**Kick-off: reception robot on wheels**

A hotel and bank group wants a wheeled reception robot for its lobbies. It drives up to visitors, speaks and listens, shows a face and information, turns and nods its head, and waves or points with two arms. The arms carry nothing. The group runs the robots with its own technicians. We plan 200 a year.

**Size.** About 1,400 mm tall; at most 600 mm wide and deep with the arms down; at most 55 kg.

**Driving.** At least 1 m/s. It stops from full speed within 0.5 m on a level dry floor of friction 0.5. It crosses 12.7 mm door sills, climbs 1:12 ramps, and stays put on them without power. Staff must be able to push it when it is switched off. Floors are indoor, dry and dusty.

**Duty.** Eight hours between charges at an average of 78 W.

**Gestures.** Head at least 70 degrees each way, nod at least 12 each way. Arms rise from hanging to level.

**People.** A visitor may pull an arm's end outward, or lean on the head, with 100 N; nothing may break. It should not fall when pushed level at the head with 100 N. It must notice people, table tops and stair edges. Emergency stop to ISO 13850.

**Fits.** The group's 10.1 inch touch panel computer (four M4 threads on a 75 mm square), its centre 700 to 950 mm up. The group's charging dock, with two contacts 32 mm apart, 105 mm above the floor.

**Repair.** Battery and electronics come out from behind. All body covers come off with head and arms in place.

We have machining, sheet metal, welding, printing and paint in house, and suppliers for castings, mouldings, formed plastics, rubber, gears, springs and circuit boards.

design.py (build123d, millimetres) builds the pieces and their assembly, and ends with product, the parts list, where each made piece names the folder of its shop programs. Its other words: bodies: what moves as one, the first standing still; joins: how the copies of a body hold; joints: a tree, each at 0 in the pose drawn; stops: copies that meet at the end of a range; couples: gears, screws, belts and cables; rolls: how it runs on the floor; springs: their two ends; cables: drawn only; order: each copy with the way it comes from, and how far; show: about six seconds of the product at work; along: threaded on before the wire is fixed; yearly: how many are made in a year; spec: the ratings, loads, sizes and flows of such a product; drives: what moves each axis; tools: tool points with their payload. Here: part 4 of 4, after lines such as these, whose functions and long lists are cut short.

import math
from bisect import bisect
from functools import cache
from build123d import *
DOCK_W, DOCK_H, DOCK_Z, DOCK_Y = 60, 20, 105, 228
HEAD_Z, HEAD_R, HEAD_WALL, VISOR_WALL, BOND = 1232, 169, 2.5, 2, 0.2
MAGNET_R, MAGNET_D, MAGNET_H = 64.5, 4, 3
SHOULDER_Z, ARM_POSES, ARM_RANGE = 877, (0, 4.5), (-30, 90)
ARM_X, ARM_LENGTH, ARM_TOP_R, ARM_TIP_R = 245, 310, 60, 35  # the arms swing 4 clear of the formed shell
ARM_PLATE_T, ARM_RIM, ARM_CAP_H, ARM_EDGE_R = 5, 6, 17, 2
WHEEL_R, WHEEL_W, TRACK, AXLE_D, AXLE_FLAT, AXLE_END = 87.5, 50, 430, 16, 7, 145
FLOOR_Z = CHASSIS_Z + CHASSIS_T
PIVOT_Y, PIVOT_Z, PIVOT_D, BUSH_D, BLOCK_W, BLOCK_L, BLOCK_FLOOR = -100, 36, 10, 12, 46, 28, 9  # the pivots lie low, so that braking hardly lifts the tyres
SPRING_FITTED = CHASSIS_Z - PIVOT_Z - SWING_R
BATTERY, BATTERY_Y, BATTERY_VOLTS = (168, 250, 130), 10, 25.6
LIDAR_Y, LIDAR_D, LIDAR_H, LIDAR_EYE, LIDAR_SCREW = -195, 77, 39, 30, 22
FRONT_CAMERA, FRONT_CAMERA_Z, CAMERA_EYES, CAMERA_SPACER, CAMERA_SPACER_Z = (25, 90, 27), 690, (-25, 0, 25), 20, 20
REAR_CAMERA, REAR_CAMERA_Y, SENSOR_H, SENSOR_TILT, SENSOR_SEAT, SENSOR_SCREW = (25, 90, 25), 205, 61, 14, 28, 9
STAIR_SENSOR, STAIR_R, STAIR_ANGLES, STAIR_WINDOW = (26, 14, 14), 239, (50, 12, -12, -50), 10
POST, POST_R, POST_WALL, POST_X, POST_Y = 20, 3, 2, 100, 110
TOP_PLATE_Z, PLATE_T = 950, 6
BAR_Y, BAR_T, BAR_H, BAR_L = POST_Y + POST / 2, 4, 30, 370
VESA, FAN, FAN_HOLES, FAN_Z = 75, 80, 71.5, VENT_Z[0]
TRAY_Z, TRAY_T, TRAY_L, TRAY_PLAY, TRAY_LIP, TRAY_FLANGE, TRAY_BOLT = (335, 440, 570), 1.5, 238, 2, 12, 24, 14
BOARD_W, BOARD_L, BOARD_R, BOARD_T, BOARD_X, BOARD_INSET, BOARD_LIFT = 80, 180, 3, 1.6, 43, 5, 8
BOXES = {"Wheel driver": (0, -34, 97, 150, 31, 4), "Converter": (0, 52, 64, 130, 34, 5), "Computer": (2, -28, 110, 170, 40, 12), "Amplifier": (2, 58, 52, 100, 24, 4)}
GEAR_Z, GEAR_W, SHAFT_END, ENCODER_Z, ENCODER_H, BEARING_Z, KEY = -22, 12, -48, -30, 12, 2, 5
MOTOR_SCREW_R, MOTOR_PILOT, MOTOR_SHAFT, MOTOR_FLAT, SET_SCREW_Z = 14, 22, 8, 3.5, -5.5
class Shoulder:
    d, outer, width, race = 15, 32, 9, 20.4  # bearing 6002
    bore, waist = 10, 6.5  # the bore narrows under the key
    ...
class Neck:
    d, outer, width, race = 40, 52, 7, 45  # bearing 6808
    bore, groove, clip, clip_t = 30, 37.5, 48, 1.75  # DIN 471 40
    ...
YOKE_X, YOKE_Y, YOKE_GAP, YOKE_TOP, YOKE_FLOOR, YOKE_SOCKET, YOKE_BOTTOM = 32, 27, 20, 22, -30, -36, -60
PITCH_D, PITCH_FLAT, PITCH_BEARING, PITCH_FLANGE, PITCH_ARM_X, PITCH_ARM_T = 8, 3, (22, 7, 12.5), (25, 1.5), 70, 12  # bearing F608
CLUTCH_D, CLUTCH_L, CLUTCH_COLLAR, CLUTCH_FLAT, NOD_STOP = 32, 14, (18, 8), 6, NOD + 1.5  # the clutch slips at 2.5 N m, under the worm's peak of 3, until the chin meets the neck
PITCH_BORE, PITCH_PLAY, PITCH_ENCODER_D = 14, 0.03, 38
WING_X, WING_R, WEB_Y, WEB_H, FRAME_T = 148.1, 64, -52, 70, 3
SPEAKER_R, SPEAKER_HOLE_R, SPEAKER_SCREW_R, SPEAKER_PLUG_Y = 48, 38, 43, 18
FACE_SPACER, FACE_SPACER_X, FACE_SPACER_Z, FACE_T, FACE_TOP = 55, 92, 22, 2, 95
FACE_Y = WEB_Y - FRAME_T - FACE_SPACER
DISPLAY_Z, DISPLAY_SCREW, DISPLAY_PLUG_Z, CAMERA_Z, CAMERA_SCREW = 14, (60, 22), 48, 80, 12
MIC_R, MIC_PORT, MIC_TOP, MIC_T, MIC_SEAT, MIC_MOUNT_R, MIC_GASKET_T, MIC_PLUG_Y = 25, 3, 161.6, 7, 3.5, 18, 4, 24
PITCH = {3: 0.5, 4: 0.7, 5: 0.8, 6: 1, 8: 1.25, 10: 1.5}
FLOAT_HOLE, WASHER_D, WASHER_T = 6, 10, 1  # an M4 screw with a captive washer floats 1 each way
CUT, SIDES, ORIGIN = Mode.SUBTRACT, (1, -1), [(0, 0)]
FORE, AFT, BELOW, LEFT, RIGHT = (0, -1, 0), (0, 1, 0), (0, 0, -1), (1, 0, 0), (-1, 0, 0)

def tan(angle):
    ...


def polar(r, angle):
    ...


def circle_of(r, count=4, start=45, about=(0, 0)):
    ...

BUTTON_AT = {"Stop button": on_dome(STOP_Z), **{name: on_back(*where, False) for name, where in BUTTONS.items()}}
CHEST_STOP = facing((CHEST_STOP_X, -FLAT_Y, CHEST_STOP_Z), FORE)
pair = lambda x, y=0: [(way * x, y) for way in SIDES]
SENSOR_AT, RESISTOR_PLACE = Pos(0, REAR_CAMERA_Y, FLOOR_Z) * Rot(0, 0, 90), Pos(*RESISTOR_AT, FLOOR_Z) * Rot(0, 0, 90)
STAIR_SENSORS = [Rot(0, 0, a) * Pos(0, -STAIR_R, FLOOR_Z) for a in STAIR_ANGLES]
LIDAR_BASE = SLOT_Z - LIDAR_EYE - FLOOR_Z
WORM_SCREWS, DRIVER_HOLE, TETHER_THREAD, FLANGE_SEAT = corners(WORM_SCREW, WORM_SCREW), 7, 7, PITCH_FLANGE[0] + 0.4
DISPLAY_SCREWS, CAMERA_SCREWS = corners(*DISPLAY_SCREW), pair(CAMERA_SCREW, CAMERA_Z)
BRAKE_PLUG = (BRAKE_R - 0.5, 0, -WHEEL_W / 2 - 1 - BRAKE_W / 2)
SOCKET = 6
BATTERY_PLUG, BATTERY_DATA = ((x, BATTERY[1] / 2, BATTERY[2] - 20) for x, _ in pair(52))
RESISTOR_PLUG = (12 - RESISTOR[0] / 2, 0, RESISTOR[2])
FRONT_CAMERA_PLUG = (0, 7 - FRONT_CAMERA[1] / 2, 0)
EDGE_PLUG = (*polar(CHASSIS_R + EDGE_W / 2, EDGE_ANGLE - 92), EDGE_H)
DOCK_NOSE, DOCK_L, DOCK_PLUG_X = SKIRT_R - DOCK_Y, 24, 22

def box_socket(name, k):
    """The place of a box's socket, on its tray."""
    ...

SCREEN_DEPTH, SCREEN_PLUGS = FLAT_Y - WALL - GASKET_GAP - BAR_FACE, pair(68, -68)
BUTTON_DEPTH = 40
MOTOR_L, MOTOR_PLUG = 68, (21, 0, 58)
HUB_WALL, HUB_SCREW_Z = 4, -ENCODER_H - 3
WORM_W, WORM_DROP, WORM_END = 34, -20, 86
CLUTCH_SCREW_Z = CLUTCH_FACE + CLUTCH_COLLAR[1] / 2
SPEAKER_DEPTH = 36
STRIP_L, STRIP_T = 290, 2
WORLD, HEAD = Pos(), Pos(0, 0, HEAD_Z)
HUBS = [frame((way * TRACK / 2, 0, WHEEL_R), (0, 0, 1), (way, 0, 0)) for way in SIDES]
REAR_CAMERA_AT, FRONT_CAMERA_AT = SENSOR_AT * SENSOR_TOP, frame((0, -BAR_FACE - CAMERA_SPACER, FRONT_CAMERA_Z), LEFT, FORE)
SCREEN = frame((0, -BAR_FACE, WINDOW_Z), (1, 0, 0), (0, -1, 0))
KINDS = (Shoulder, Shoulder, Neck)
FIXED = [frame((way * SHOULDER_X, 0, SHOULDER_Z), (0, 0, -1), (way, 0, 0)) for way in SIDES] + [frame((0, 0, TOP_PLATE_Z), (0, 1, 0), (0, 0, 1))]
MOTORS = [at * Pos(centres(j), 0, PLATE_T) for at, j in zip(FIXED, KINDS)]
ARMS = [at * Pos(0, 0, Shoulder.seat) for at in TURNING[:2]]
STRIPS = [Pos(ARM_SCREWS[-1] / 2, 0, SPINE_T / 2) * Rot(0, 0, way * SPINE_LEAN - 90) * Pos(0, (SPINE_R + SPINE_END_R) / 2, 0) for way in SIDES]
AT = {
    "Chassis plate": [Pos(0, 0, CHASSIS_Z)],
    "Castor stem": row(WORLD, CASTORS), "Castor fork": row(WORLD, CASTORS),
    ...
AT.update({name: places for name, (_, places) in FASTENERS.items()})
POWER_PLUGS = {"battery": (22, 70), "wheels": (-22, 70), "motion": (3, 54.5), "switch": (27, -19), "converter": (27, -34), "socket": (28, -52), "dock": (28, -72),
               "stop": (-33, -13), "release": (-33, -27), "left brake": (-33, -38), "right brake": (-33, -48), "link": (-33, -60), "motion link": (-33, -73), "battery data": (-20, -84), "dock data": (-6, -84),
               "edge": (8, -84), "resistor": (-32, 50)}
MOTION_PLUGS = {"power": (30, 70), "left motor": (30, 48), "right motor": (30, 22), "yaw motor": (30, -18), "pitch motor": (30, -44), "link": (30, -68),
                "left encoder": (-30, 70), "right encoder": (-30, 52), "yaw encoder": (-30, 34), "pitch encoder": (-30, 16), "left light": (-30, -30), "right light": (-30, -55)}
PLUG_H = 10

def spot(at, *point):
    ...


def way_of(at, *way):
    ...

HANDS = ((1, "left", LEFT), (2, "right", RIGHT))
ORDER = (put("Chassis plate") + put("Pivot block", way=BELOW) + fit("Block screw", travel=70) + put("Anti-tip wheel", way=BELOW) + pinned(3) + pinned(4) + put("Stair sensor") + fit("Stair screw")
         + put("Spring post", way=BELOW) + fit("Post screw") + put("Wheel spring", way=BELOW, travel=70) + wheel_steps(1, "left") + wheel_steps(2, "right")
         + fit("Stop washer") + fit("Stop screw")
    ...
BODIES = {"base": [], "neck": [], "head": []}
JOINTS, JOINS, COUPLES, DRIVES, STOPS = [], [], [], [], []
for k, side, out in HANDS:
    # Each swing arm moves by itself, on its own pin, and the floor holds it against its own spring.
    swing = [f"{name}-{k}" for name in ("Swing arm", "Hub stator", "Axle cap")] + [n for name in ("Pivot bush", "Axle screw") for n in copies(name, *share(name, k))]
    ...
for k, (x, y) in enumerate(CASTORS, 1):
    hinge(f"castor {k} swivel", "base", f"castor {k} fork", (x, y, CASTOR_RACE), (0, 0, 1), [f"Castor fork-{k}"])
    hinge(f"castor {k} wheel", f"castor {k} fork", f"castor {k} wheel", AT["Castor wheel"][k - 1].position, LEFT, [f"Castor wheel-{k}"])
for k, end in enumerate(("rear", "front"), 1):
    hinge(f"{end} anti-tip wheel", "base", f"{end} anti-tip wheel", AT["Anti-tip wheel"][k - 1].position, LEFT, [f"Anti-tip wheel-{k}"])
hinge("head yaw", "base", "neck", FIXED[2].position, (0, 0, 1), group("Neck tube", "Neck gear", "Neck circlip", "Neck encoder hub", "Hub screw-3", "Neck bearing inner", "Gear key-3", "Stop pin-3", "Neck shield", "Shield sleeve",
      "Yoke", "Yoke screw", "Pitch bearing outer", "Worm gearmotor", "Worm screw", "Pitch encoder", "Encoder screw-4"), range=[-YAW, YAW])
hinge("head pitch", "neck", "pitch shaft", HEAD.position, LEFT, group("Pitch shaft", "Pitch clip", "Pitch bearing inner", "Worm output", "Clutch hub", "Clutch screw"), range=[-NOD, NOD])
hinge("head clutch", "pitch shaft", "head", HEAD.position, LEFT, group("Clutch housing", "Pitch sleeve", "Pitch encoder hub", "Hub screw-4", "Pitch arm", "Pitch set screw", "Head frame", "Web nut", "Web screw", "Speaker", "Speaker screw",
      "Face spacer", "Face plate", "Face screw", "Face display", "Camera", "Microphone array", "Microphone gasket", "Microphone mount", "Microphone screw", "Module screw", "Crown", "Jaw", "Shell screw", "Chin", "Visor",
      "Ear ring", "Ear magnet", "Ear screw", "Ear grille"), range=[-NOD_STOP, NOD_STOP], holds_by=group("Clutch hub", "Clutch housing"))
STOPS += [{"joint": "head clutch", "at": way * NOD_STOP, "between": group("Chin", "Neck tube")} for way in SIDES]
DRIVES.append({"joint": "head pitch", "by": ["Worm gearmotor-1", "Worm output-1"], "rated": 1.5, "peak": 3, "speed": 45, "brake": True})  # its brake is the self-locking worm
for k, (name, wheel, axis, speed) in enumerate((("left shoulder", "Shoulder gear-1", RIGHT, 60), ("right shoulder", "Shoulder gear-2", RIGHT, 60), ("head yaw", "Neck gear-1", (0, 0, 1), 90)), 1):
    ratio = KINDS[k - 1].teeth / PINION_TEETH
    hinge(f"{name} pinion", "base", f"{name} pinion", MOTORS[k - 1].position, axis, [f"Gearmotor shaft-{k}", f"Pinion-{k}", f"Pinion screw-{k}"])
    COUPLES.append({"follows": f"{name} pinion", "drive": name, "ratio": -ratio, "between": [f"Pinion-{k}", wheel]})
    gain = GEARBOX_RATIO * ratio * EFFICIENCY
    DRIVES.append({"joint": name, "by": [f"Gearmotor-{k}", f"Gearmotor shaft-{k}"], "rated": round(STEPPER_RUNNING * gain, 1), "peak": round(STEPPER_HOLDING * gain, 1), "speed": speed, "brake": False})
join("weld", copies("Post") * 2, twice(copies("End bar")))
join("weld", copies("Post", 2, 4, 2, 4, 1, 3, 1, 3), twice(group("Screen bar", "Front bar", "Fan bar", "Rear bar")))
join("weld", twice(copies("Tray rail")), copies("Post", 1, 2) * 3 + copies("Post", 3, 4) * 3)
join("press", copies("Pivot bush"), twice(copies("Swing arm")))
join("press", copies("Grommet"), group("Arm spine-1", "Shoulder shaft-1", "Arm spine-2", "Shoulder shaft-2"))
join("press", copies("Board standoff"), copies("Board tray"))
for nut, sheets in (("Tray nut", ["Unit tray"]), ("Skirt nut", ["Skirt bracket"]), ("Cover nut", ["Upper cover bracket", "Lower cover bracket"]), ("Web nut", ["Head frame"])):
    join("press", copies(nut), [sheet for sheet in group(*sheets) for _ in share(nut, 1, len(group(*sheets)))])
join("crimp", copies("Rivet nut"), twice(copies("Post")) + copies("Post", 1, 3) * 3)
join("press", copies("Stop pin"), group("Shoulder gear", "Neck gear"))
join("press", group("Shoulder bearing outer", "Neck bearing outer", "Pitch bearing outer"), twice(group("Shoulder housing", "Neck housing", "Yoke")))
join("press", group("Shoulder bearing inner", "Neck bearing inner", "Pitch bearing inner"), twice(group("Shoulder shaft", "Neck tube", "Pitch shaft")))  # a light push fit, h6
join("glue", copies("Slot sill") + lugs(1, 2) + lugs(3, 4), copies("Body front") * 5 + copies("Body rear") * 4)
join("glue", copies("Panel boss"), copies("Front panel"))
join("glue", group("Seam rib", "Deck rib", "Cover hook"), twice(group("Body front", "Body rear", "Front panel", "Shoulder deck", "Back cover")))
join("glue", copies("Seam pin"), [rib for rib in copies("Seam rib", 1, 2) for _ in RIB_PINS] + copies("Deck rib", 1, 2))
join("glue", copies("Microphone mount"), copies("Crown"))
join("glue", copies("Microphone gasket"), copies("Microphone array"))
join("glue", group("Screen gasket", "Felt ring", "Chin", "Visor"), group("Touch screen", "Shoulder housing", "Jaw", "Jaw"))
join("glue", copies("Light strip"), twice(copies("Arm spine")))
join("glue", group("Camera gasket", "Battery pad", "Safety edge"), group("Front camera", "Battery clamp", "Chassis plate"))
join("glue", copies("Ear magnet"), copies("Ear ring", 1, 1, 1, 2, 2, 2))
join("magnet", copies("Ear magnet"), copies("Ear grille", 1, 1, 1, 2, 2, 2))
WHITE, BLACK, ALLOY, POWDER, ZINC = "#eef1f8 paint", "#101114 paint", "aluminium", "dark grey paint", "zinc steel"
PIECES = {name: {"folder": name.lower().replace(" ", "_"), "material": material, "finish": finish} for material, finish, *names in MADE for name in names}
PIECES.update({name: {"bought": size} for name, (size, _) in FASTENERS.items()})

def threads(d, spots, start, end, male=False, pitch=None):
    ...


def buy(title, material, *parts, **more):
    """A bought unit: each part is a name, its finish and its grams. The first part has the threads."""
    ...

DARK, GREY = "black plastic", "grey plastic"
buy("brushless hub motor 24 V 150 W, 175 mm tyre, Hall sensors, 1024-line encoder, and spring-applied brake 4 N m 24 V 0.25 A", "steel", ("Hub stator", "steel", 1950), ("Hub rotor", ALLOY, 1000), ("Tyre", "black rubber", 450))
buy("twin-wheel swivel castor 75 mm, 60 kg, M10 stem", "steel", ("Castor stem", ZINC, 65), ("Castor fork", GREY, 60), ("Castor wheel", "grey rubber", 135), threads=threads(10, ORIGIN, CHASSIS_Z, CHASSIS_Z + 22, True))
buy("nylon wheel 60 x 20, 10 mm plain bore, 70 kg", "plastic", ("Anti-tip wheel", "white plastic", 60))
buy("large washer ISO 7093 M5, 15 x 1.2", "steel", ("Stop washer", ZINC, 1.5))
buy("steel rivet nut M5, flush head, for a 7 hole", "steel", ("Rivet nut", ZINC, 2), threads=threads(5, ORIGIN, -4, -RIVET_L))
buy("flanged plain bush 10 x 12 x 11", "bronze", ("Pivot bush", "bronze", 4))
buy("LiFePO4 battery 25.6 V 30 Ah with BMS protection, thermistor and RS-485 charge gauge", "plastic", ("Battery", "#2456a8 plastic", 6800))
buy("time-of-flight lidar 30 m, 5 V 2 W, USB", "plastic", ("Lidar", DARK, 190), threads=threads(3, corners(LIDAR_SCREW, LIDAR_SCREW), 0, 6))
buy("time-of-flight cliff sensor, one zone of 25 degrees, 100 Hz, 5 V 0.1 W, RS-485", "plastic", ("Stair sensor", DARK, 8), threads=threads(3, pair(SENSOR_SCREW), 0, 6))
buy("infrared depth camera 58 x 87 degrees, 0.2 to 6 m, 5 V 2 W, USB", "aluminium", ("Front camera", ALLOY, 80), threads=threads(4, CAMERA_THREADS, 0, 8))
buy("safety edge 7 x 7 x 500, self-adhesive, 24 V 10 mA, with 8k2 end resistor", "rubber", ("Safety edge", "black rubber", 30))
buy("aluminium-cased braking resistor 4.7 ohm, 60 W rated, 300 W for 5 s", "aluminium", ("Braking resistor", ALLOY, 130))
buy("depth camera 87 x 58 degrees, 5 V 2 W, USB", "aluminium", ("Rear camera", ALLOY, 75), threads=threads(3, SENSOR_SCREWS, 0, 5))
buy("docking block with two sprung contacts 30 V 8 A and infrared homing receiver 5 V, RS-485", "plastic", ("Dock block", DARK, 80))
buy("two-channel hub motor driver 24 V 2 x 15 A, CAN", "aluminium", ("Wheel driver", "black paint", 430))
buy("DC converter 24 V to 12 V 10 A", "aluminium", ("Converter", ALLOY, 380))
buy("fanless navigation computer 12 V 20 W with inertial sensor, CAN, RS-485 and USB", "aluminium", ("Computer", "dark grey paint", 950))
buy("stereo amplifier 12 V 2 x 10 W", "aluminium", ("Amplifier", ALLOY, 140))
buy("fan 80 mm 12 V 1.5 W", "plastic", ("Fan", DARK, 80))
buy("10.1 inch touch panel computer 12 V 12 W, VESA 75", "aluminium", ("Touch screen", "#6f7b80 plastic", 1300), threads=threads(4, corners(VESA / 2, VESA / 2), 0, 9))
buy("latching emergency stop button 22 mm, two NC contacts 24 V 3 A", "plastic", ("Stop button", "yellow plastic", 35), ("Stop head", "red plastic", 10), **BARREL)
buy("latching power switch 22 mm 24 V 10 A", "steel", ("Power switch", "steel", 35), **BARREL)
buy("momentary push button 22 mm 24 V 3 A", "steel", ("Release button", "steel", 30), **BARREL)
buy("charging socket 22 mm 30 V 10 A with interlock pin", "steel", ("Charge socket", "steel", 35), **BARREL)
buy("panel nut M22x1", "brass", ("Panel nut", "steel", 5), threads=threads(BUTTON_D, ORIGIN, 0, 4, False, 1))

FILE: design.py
buy("NEMA 17 stepper gearmotor 24 V 1.2 A 0.42 N m with 5:1 planetary gearbox", "steel", ("Gearmotor", "blackened steel", 440), ("Gearmotor shaft", "steel", 14), threads=threads(3, circle_of(MOTOR_SCREW_R), 0, 8))
buy("DC motor 24 V 0.6 A with self-locking worm gear, 1.5 N m 8 rpm, hollow 8 mm output", "steel", ("Worm gearmotor", ZINC, 330), ("Worm output", "steel", 25),
    threads=[{"male": False, "d": 3, "pitch": 0.5, "from": [0, y, z], "to": [10, y, z]} for y, z in WORM_SCREWS])
for kind, bore, grams in (("Shoulder", Shoulder.d, 45), ("Neck", Neck.d, 70), ("Pitch", PITCH_BORE, 30)):
    buy(f"absolute encoder 14 bit 5 V RS-485, {bore} mm hollow hub", "aluminium", (f"{kind} encoder hub", ALLOY, grams // 3), (f"{kind} encoder", DARK, grams),
        threads=[{"male": False, "d": 3, "pitch": 0.5, "from": [0, -bore / 2 - HUB_WALL, HUB_SCREW_Z], "to": [0, -bore / 2, HUB_SCREW_Z]}])
buy("ball bearing 6808-2Z 40 x 52 x 7", "steel", ("Neck bearing outer", "steel", 19), ("Neck bearing inner", "steel", 14))
buy("flanged ball bearing F608-2Z 8 x 22 x 7", "steel", ("Pitch bearing outer", "steel", 10), ("Pitch bearing inner", "steel", 3))
buy("friction slip clutch, preset to 2.5 N m, 8 mm bore, 14 mm spigot", "steel", ("Clutch hub", "steel", 45), ("Clutch housing", ZINC, 45),
    threads=[{"male": False, "d": 4, "pitch": PITCH[4], "from": [0, CLUTCH_COLLAR[0] / 2, CLUTCH_SCREW_Z], "to": [0, PITCH_D / 2, CLUTCH_SCREW_Z]}])
for name in ("Lug screw", "Boss screw"):
    buy(f"socket cap screw M4 x 16 with captive {WASHER_D} mm washer", "steel", (name, ZINC, 3), threads=threads(4, ORIGIN, 0, WASHER_T - 16, True))
buy("circlip DIN 471 15 x 1", "spring steel", ("Shoulder circlip", "blackened steel", 1), flexible=True)
buy("circlip DIN 471 40 x 1.75", "spring steel", ("Neck circlip", "blackened steel", 6), flexible=True)
buy("parallel key DIN 6885 A 5 x 5 x 20", "steel", ("Gear key", "steel", 4))
buy("hardened dowel pin ISO 8734 6 x 26", "hardened steel", ("Stop pin", "steel", 6))
buy("push-in rubber cable bush, bore 6, for a 10 hole", "rubber", ("Grommet", "black rubber", 1))
buy("LED strip 24 V 2 W, self-adhesive", "plastic", ("Light strip", "white plastic", 8))
buy("loudspeaker 3.5 inch 8 ohm 10 W", "steel", ("Speaker", DARK, 230))
buy("7 inch face display 5 V 2.5 W, USB", "glass", ("Face display", DARK, 210), threads=threads(3, DISPLAY_SCREWS, 0, 6))
buy("wide-angle camera 8 MP 5 V 1 W, USB", "plastic", ("Camera", DARK, 25), threads=threads(3, pair(CAMERA_SCREW), 0, 6))
buy("six-microphone array 5 V 0.5 W, USB", "plastic", ("Microphone array", GREY, 30))
for name, length in (("Encoder spacer", -ENCODER_Z), ("Face spacer", FACE_SPACER), ("Camera spacer", CAMERA_SPACER)):
    buy(f"hex spacer M4 x {length}, male-female", "brass", (name, "brass", round(length / 3)), threads=threads(4, ORIGIN, 0, -6, True) + threads(4, ORIGIN, length, length - 10))
PIECES.update({name: {"bought": size} for size, *names in (("BEARING 6002", "Shoulder bearing outer", "Shoulder bearing inner"), ("DIN6799 7", "Pitch clip"), ("ISO2338 4x12", "Seam pin"),
               ("ISO2338 10x45", "Pivot pin"), ("TAPPING 2.9x9.5", "Microphone screw"), (f"MAGNET {MAGNET_D}x{MAGNET_H}", "Ear magnet")) for name in names})

# Supply rails and leads
#   battery 25.6 V, 30 A fuse: battery > power board; the charge socket and the dock feed it 8 A, each through an ideal diode, and a 10 A fuse
#   motor rail 25.6 V, 23 A peak: the power board's two relays in series, each coil through the power switch and a contact of its own in each stop button; the lead runs from the board to the chest's button, and on to the back's
#       > wheel driver (2 x 15 A in the windings, 20 A from the rail) > both hub motors, with their Hall sensors and encoders in the same lead
#       > motion board (5 A fuse) > three stepper drivers (1.2 A) > gearmotors, whose windings relays short without current; H-bridge (0.6 A) > worm gearmotor; two transistors > light strips
#       > chopper (6.6 A) > braking resistor: it holds the rail under 31 V when the relays are open, or the battery takes no charge
#   brakes 25.6 V, 2 x 0.25 A: stop buttons > power board's transistor > both wheel brakes, which spring on without current.
#       The release button feeds them from the battery, switched on or off, so that the robot can be pushed. The worm locks itself.
#   logic 5 V, 1 A on each board: the power board's supervisor, the safety edge and the dock's homing receiver; the motion board's controller and the four encoders (RS-485)
#   12 V, 10 A: power switch > 7.5 A fuse > converter > computer, touch screen, amplifier, fan; it stays on when the stop button is pressed
#   USB 5 V from the computer: lidar, front and rear cameras, face display, camera, microphones; CAN to the wheel driver; Ethernet to the screen
#   RS-485 from the computer > power board > motion board, battery gauge and homing receiver; a second line, with 5 V, through the four stair sensors
#   amplifier > both speakers
# Between the trays the leads run in two flat looms outside the posts, so a tray draws out once its own plugs are pulled. The ties to the posts are left out


def lead(d, finish, *corners_on):
    """A cable through these (body, point) corners, bent at each to a radius of 3.3 diameters."""
    points = [Vector(p) for _, p in corners_on]
    runs = [(b - a).normalized() for a, b in zip(points, points[1:])]
    through = [(corners_on[0][0], points[0], runs[0])]
    for (body, _), p, a, b in zip(corners_on[1:], points[1:], runs, runs[1:]):
        reach = 3.3 * d * tan(a.get_angle(b) / 2)
        through += [(body, p - a * reach, a), (body, p + b * reach, b)] if reach > 0.3 else [(body, p, b)]
    through.append((corners_on[-1][0], points[-1], runs[-1]))
    return {"d": d, "finish": finish, "through": [[body, [round(v, 2) for v in p], [round(v, 4) for v in way]] for body, p, way in through]}


def on(body, *points):
    return [(body, Vector(p)) for p in points]


def rising(p, rise):
    return on("base", p, Vector(p) + Vector(0, 0, rise))


def at_box(name, k, rise):
    return rising(box_socket(name, k) + Vector(0, 0, TRAY_Z[BOXES[name][0]] + SOCKET), rise)


def at_power(plug, rise):
    return rising(spot(AT["Power board"][0], *POWER_PLUGS[plug], BOARD_T + PLUG_H), rise)


def at_motion(plug, rise):
    return rising(spot(AT["Motion board"][0], *MOTION_PLUGS[plug], BOARD_T + PLUG_H), rise)


def at_button(name):
    return on("base", *(spot(BUTTON_AT[name], 0, 0, -BUTTON_DEPTH - more) for more in (0, 18)))


def at_chest_stop(off):
    """Two leads end side by side on the chest's stop button."""
    return on("base", *(spot(CHEST_STOP, 0, 0, -BUTTON_DEPTH - more) + Vector(off, 0, 0) for more in (0, 18)))


LANE_X, LANE_TURN_Y = POST_X + POST / 2 + 8, 160


def riser(d, finish, first, second, side, y):
    """A cable between two ends, up or down its own lane outside the posts."""
    return lead(d, finish, *first, *on("base", *((side * LANE_X, y, end[-1][1].Z) for end in (first, second))), *second[::-1])


def dropper(d, finish, first, name, k):
    """A cable from above, straight down on to a box on the top tray."""
    end = at_box(name, k, 0)[0][1]
    return lead(d, finish, *first, *on("base", (end.X, end.Y, first[-1][1].Z), end))


def through_neck(k, z, body, *points):
    """From a plug in the head, down the k-th place in the neck tube, and out at height z."""
    x, y = polar(10, (45, 75, 105, 135, 235, 270, 305)[k])
    return on(body, *(Vector(p) + HEAD.position for p in points)) + on("neck", (x, y, HEAD_Z + 28), (x, y, HEAD_Z + YOKE_BOTTOM)) + on("base", (x, y, TOP_PLATE_Z + SHAFT_END), (x, y, z))


def at_stair(k, way, more=12):
    return on("base", *(spot(STAIR_SENSORS[k], way * (STAIR_SENSOR[0] / 2 + SOCKET + along), 0, STAIR_SENSOR[2] / 2) for along in (0, more)))


def at_battery(plug, more):
    """From the battery's back, out round a rear post."""
    x, y, z = spot(AT["Battery"][0], *plug)
    return on("base", (x, y + SOCKET, z), (x, y + SOCKET + more, z), (math.copysign(LANE_X, x), y + SOCKET + more, z))


def at_dock(way, more, z):
    y = DOCK_Y - DOCK_L / 2 - SOCKET
    return on("base", (way * DOCK_PLUG_X, y, DOCK_Z), (way * DOCK_PLUG_X, y - more, DOCK_Z), (way * LANE_X, LANE_TURN_Y, z))


POWER, SIGNAL, MOTOR = "red rubber", "grey rubber", "black rubber"
EYE, MOTOR_END = FACE_Y + SOCKET - FACE_T, (MOTOR_PLUG[0] + SOCKET, 0, MOTOR_PLUG[2])
encoder_end = lambda k, more: spot(FIXED[k], 0, 1 - KINDS[k].encoder / 2 - SOCKET - more, ENCODER_Z - ENCODER_H / 2)
camera_end = lambda more: spot(REAR_CAMERA_AT, -REAR_CAMERA[0] / 2 - SOCKET - more, 0, REAR_CAMERA[2] / 2)
SCREEN_ENDS, FRONT_CAMERA_END = [spot(SCREEN, x, y, 16 - SOCKET) for x, y in SCREEN_PLUGS], spot(FRONT_CAMERA_AT, *FRONT_CAMERA_PLUG[:2], -SOCKET)
LIDAR_END = (LIDAR_D / 2 - 1 + SOCKET, LIDAR_Y, FLOOR_Z + LIDAR_BASE + 10)
SPEAKER_END, FAN_END = WING_X - SPEAKER_DEPTH - SOCKET, (FAN / 2, BAR_Y - 12, FAN_Z - 20)
STAIR_END, YAW_END = at_stair(3, -1)[1][1], spot(MOTORS[2], *MOTOR_END)

def hand_leads(k, hub_rise, brake_rise, motor_lane, motor_rise, light_z, light_lane, light_rise):
    """The leads of one side: hub motor, brake, shoulder motor and the arm's two light strips."""
    _, side, (way, _, _) = HANDS[k - 1]
    motor, arm, brake = spot(MOTORS[k - 1], *MOTOR_END), ARMS[k - 1], spot(HUBS[k - 1], *BRAKE_PLUG) + Vector(0, 0, SOCKET)
    # The wheel's two leads run forward over the chassis, and flex over the swing arm's pivot.
    hub_x, brake_x, flex_y = way * (AXLE_END - 20), way * (AXLE_END - 10), PIVOT_Y + 20
    driver, output = at_box("Wheel driver", 4 - 2 * k, hub_rise), at_power(f"{side} brake", brake_rise)
    leads = [lead(6, MOTOR, *on(f"{side} swing arm", (way * AXLE_END, 0, WHEEL_R), (hub_x, 0, WHEEL_R), (hub_x, 0, 135), (hub_x, flex_y, 135)), *on("base", (hub_x, flex_y, driver[1][1].Z)), *driver[::-1]),
             lead(3, MOTOR, *on(f"{side} swing arm", brake, (brake.X, 0, 146), (brake_x, flex_y, 146)), *on("base", (brake_x, flex_y, output[1][1].Z)), *output[::-1]),
             riser(4, MOTOR, on("base", motor, motor - Vector(0, 0, 16)), at_motion(f"{side} motor", motor_rise), way, motor_lane)]
    for core, finish in ((1.2, POWER), (-1.2, MOTOR)):
        pad = lambda n, along, out=0, up=0: spot(arm * STRIPS[n], along - STRIP_L / 2, 0, core + up) + Vector(way_of(arm * STRIPS[n], 0, STRIP_T + out, 0))
        back = lambda along, out=0, up=0: pad(1, STRIP_L - along, out, up)
        inside = on(f"{side} arm", pad(0, 20), spot(arm, core, 42, 10 + core), spot(arm, core, 0, 10 + core), spot(arm, core, 0, -20))
        outside = on("base", (way * 70, 0, SHOULDER_Z - core), (way * (44 + core), 0, SHOULDER_Z - core), (way * (44 + core), 0, light_z - way * core))
        plug = [(body, p + Vector(0, core, 0)) for body, p in at_motion(f"{side} light", light_rise + core)]
        leads += [riser(2, finish, inside + outside, plug, -1, light_lane + core), lead(2, finish, *on(f"{side} arm", pad(0, 28), pad(0, 46, 5, 7), back(46, 5, 7), back(28)))]
    return leads


CABLES = [
    riser(8, POWER, at_battery(BATTERY_PLUG, 28), at_power("battery", 28), 1, 92),
    riser(3, SIGNAL, at_battery(BATTERY_DATA, 12), at_power("battery data", 24), -1, 92),
    riser(7, POWER, at_power("wheels", 28), at_box("Wheel driver", 3, 52), 1, 66),
    lead(4, POWER, *at_power("motion", 20), *at_motion("power", 20)[::-1]),
    riser(5, POWER, at_power("converter", 18), at_box("Converter", 0, 48), 1, -2),
    lead(4, "yellow rubber", *at_button("Stop button"), *on("base", (0, 130, 830), (80, 46, 656)), *at_chest_stop(-5)[::-1]),
    riser(4, "yellow rubber", at_chest_stop(5), at_power("stop", 102), 1, -40),
    riser(5, POWER, at_button("Power switch") + on("base", (80, 48, 630)), at_power("switch", 50), 1, 20),
    riser(3, POWER, at_button("Release button") + on("base", (-40, 78, 678)), at_power("release", 76), -1, 36),
    riser(5, POWER, at_button("Charge socket") + on("base", (76, 40, 726)), at_power("socket", 86), 1, -4),
    riser(5, POWER, at_dock(1, 14, 170), at_power("dock", 30), 1, 84),
    riser(3, SIGNAL, at_dock(-1, 10, 170), at_power("dock data", 14), -1, 72),
    riser(5, POWER, rising(spot(RESISTOR_PLACE, *RESISTOR_PLUG) + Vector(0, 0, SOCKET), 18), at_power("resistor", 18), 1, 52),
    riser(3, SIGNAL, rising(spot(AT["Safety edge"][0], *EDGE_PLUG) + Vector(0, 0, SOCKET), 60), at_power("edge", 14), 1, -92),
    riser(4, POWER, at_box("Converter", 1, 28), at_box("Computer", 10, 16), 1, 58),
    riser(4, POWER, at_box("Converter", 2, 20), at_box("Amplifier", 2, 48), 1, 46),
    riser(4, POWER, at_box("Converter", 3, 18), on("base", FAN_END, (60, *FAN_END[1:])), 1, -84),
    riser(4, POWER, at_box("Converter", 4, 14), on("base", SCREEN_ENDS[0], (SCREEN_ENDS[0].X, -100, SCREEN_ENDS[0].Z)), 1, -16),
    dropper(4, SIGNAL, on("base", SCREEN_ENDS[1]), "Computer", 0),
    dropper(4, SIGNAL, on("base", FRONT_CAMERA_END), "Computer", 8),
    lead(3, SIGNAL, *at_box("Computer", 9, 14), *at_box("Amplifier", 0, 14)[::-1]),
    riser(4, SIGNAL, at_box("Wheel driver", 1, 48), at_box("Computer", 3, 14), -1, 30),
    riser(3, SIGNAL, at_power("link", 14), at_box("Computer", 7, 14), -1, 2),
    lead(3, SIGNAL, *at_power("motion link", 18), *at_motion("link", 18)[::-1]),
    riser(4, SIGNAL, on("base", LIDAR_END, (LANE_X, *LIDAR_END[1:])), at_box("Computer", 11, 14), 1, -64),
    *(lead(3, SIGNAL, *at_stair(k, -1), *at_stair(k + 1, 1)[::-1]) for k in range(3)),
    riser(3, SIGNAL, at_stair(3, -1) + rising(STAIR_END, 58)[1:], at_box("Computer", 1, 20), -1, -40),
    riser(4, SIGNAL, on("base", camera_end(0), camera_end(26), (-LANE_X, LANE_TURN_Y, 142)), at_box("Computer", 2, 24), -1, 60),
    riser(4, MOTOR, on("base", YAW_END, (0, 126, YAW_END.Z), (-38, 126, 830), (-80, 80, 630)), at_motion("yaw motor", 72), -1, 68),
    riser(3, SIGNAL, on("base", encoder_end(2, 0), encoder_end(2, 14), (-8, 24, 714)), at_motion("yaw encoder", 24), -1, 24),
    riser(3, SIGNAL, on("base", encoder_end(0, 0), encoder_end(0, 14), (-80, 16, 640)), at_motion("left encoder", 58), -1, 42),
    riser(3, SIGNAL, on("base", encoder_end(1, 0), encoder_end(1, 14), (-70, 48, 704)), at_motion("right encoder", 36), -1, 50),
    riser(3, MOTOR, through_neck(0, 670, "neck", (YOKE_X + WORM_W / 2, 10, 22 + SOCKET), (YOKE_X + WORM_W / 2, 10, 46), (7, 7, 46)), at_motion("pitch motor", 26), -1, -10),
    riser(3, SIGNAL, through_neck(3, 750, "neck", (-YOKE_X - ENCODER_H / 2, 0, PITCH_ENCODER_D / 2 - 1 + SOCKET), (-YOKE_X - ENCODER_H / 2, 0, 46), (-7, 7, 46)), at_motion("pitch encoder", 60), -1, 14),
    dropper(4, SIGNAL, through_neck(5, 748, "head", (0, EYE, DISPLAY_PLUG_Z), (0, -10, DISPLAY_PLUG_Z)), "Computer", 5),
    dropper(3, SIGNAL, through_neck(4, 676, "head", (0, EYE, CAMERA_Z), (0, -80, CAMERA_Z), (-6, -8, CAMERA_Z)), "Computer", 4),
    dropper(4, SIGNAL, through_neck(2, 754, "head", (0, MIC_PLUG_Y, MIC_TOP - MIC_T - SOCKET), (0, MIC_PLUG_Y, 120), (0, 80, 120), (0, 80, 76), (-3, 10, 76)), "Computer", 6),
    dropper(3, MOTOR, through_neck(6, 644, "head", (SPEAKER_END, SPEAKER_PLUG_Y, 0), (95, SPEAKER_PLUG_Y, 0), (95, SPEAKER_PLUG_Y, 30), (95, -8, 58), (6, -8, 58)), "Amplifier", 3),
    dropper(3, MOTOR, through_neck(1, 752, "head", (-SPEAKER_END, SPEAKER_PLUG_Y, 0), (-95, SPEAKER_PLUG_Y, 0), (-95, SPEAKER_PLUG_Y, 60), (3, 34, 60), (3, 10, 60)), "Amplifier", 1),
    *hand_leads(1, 30, 14, 14, 72, 672, -20, 46),
    *hand_leads(2, 22, 20, 8, 100, 732, -30, 52),
]

HAND = 100  # N: a visitor pulls an arm outward, or leans on the head

product = {
    "name": "Wheeled reception robot",
    "yearly": 200,
    "pieces": PIECES,
    "bodies": BODIES,
    "joins": JOINS,
    "joints": JOINTS,
    "stops": STOPS,
    "couples": COUPLES,
    "drives": DRIVES,
    "tools": [{"on": f"Arm cap-{k}", "at": list(spot(ARMS[k - 1], ARM_LENGTH + ARM_TIP_R, 0, 0)), "payload_kg": 0} for k in (1, 2)],
    "springs": [{"copy": f"Wheel spring-{k}", "from": [f"{side} swing arm", list(spot(AT["Wheel spring"][k - 1], 0, 0, 0))], "to": ["base", list(spot(AT["Wheel spring"][k - 1], 0, 0, SPRING_FITTED))]} for k, side, _ in HANDS],
    "rolls": {"along": list(FORE), "wheels": [[f"{side} wheel", f"Tyre-{k}"] for k, side, _ in HANDS] + [[f"castor {k} wheel", f"Castor wheel-{k}"] for k in range(1, 5)]},
    "cables": CABLES,
    "order": ORDER,
    "show": [{"move": {"roll": 350, "head yaw": -30}, "seconds": 1.2},
             {"move": {"right shoulder": 80, "head pitch": -10}, "seconds": 1.4},
             {"move": {"right shoulder": 45, "head pitch": 14}, "seconds": 0.7},
             {"move": {"right shoulder": -15, "left shoulder": 80, "head yaw": 65, "head pitch": 0}, "seconds": 1.4},
             {"move": {"roll": 0, "right shoulder": 0, "left shoulder": 0, "head yaw": 0}, "seconds": 1.4}],
    "spec": {"grams": 50200, "size": [None, None, 1400], "volts": BATTERY_VOLTS, "watts": 78, "run_hours": 8,
             "loads": [{"on": "Arm cap-1", "newtons": HAND, "way": list(LEFT), "at": list(spot(ARMS[0], ARM_LENGTH, 0, ARM_CAP_H))},
                       {"on": "Crown-1", "newtons": HAND, "way": list(BELOW), "at": [0, 0, HEAD_Z + HEAD_R]},
                       {"on": "Crown-1", "newtons": HAND, "way": list(BELOW), "at": list(spot(HEAD, 0, *polar(HEAD_R, 135)))}]},
}
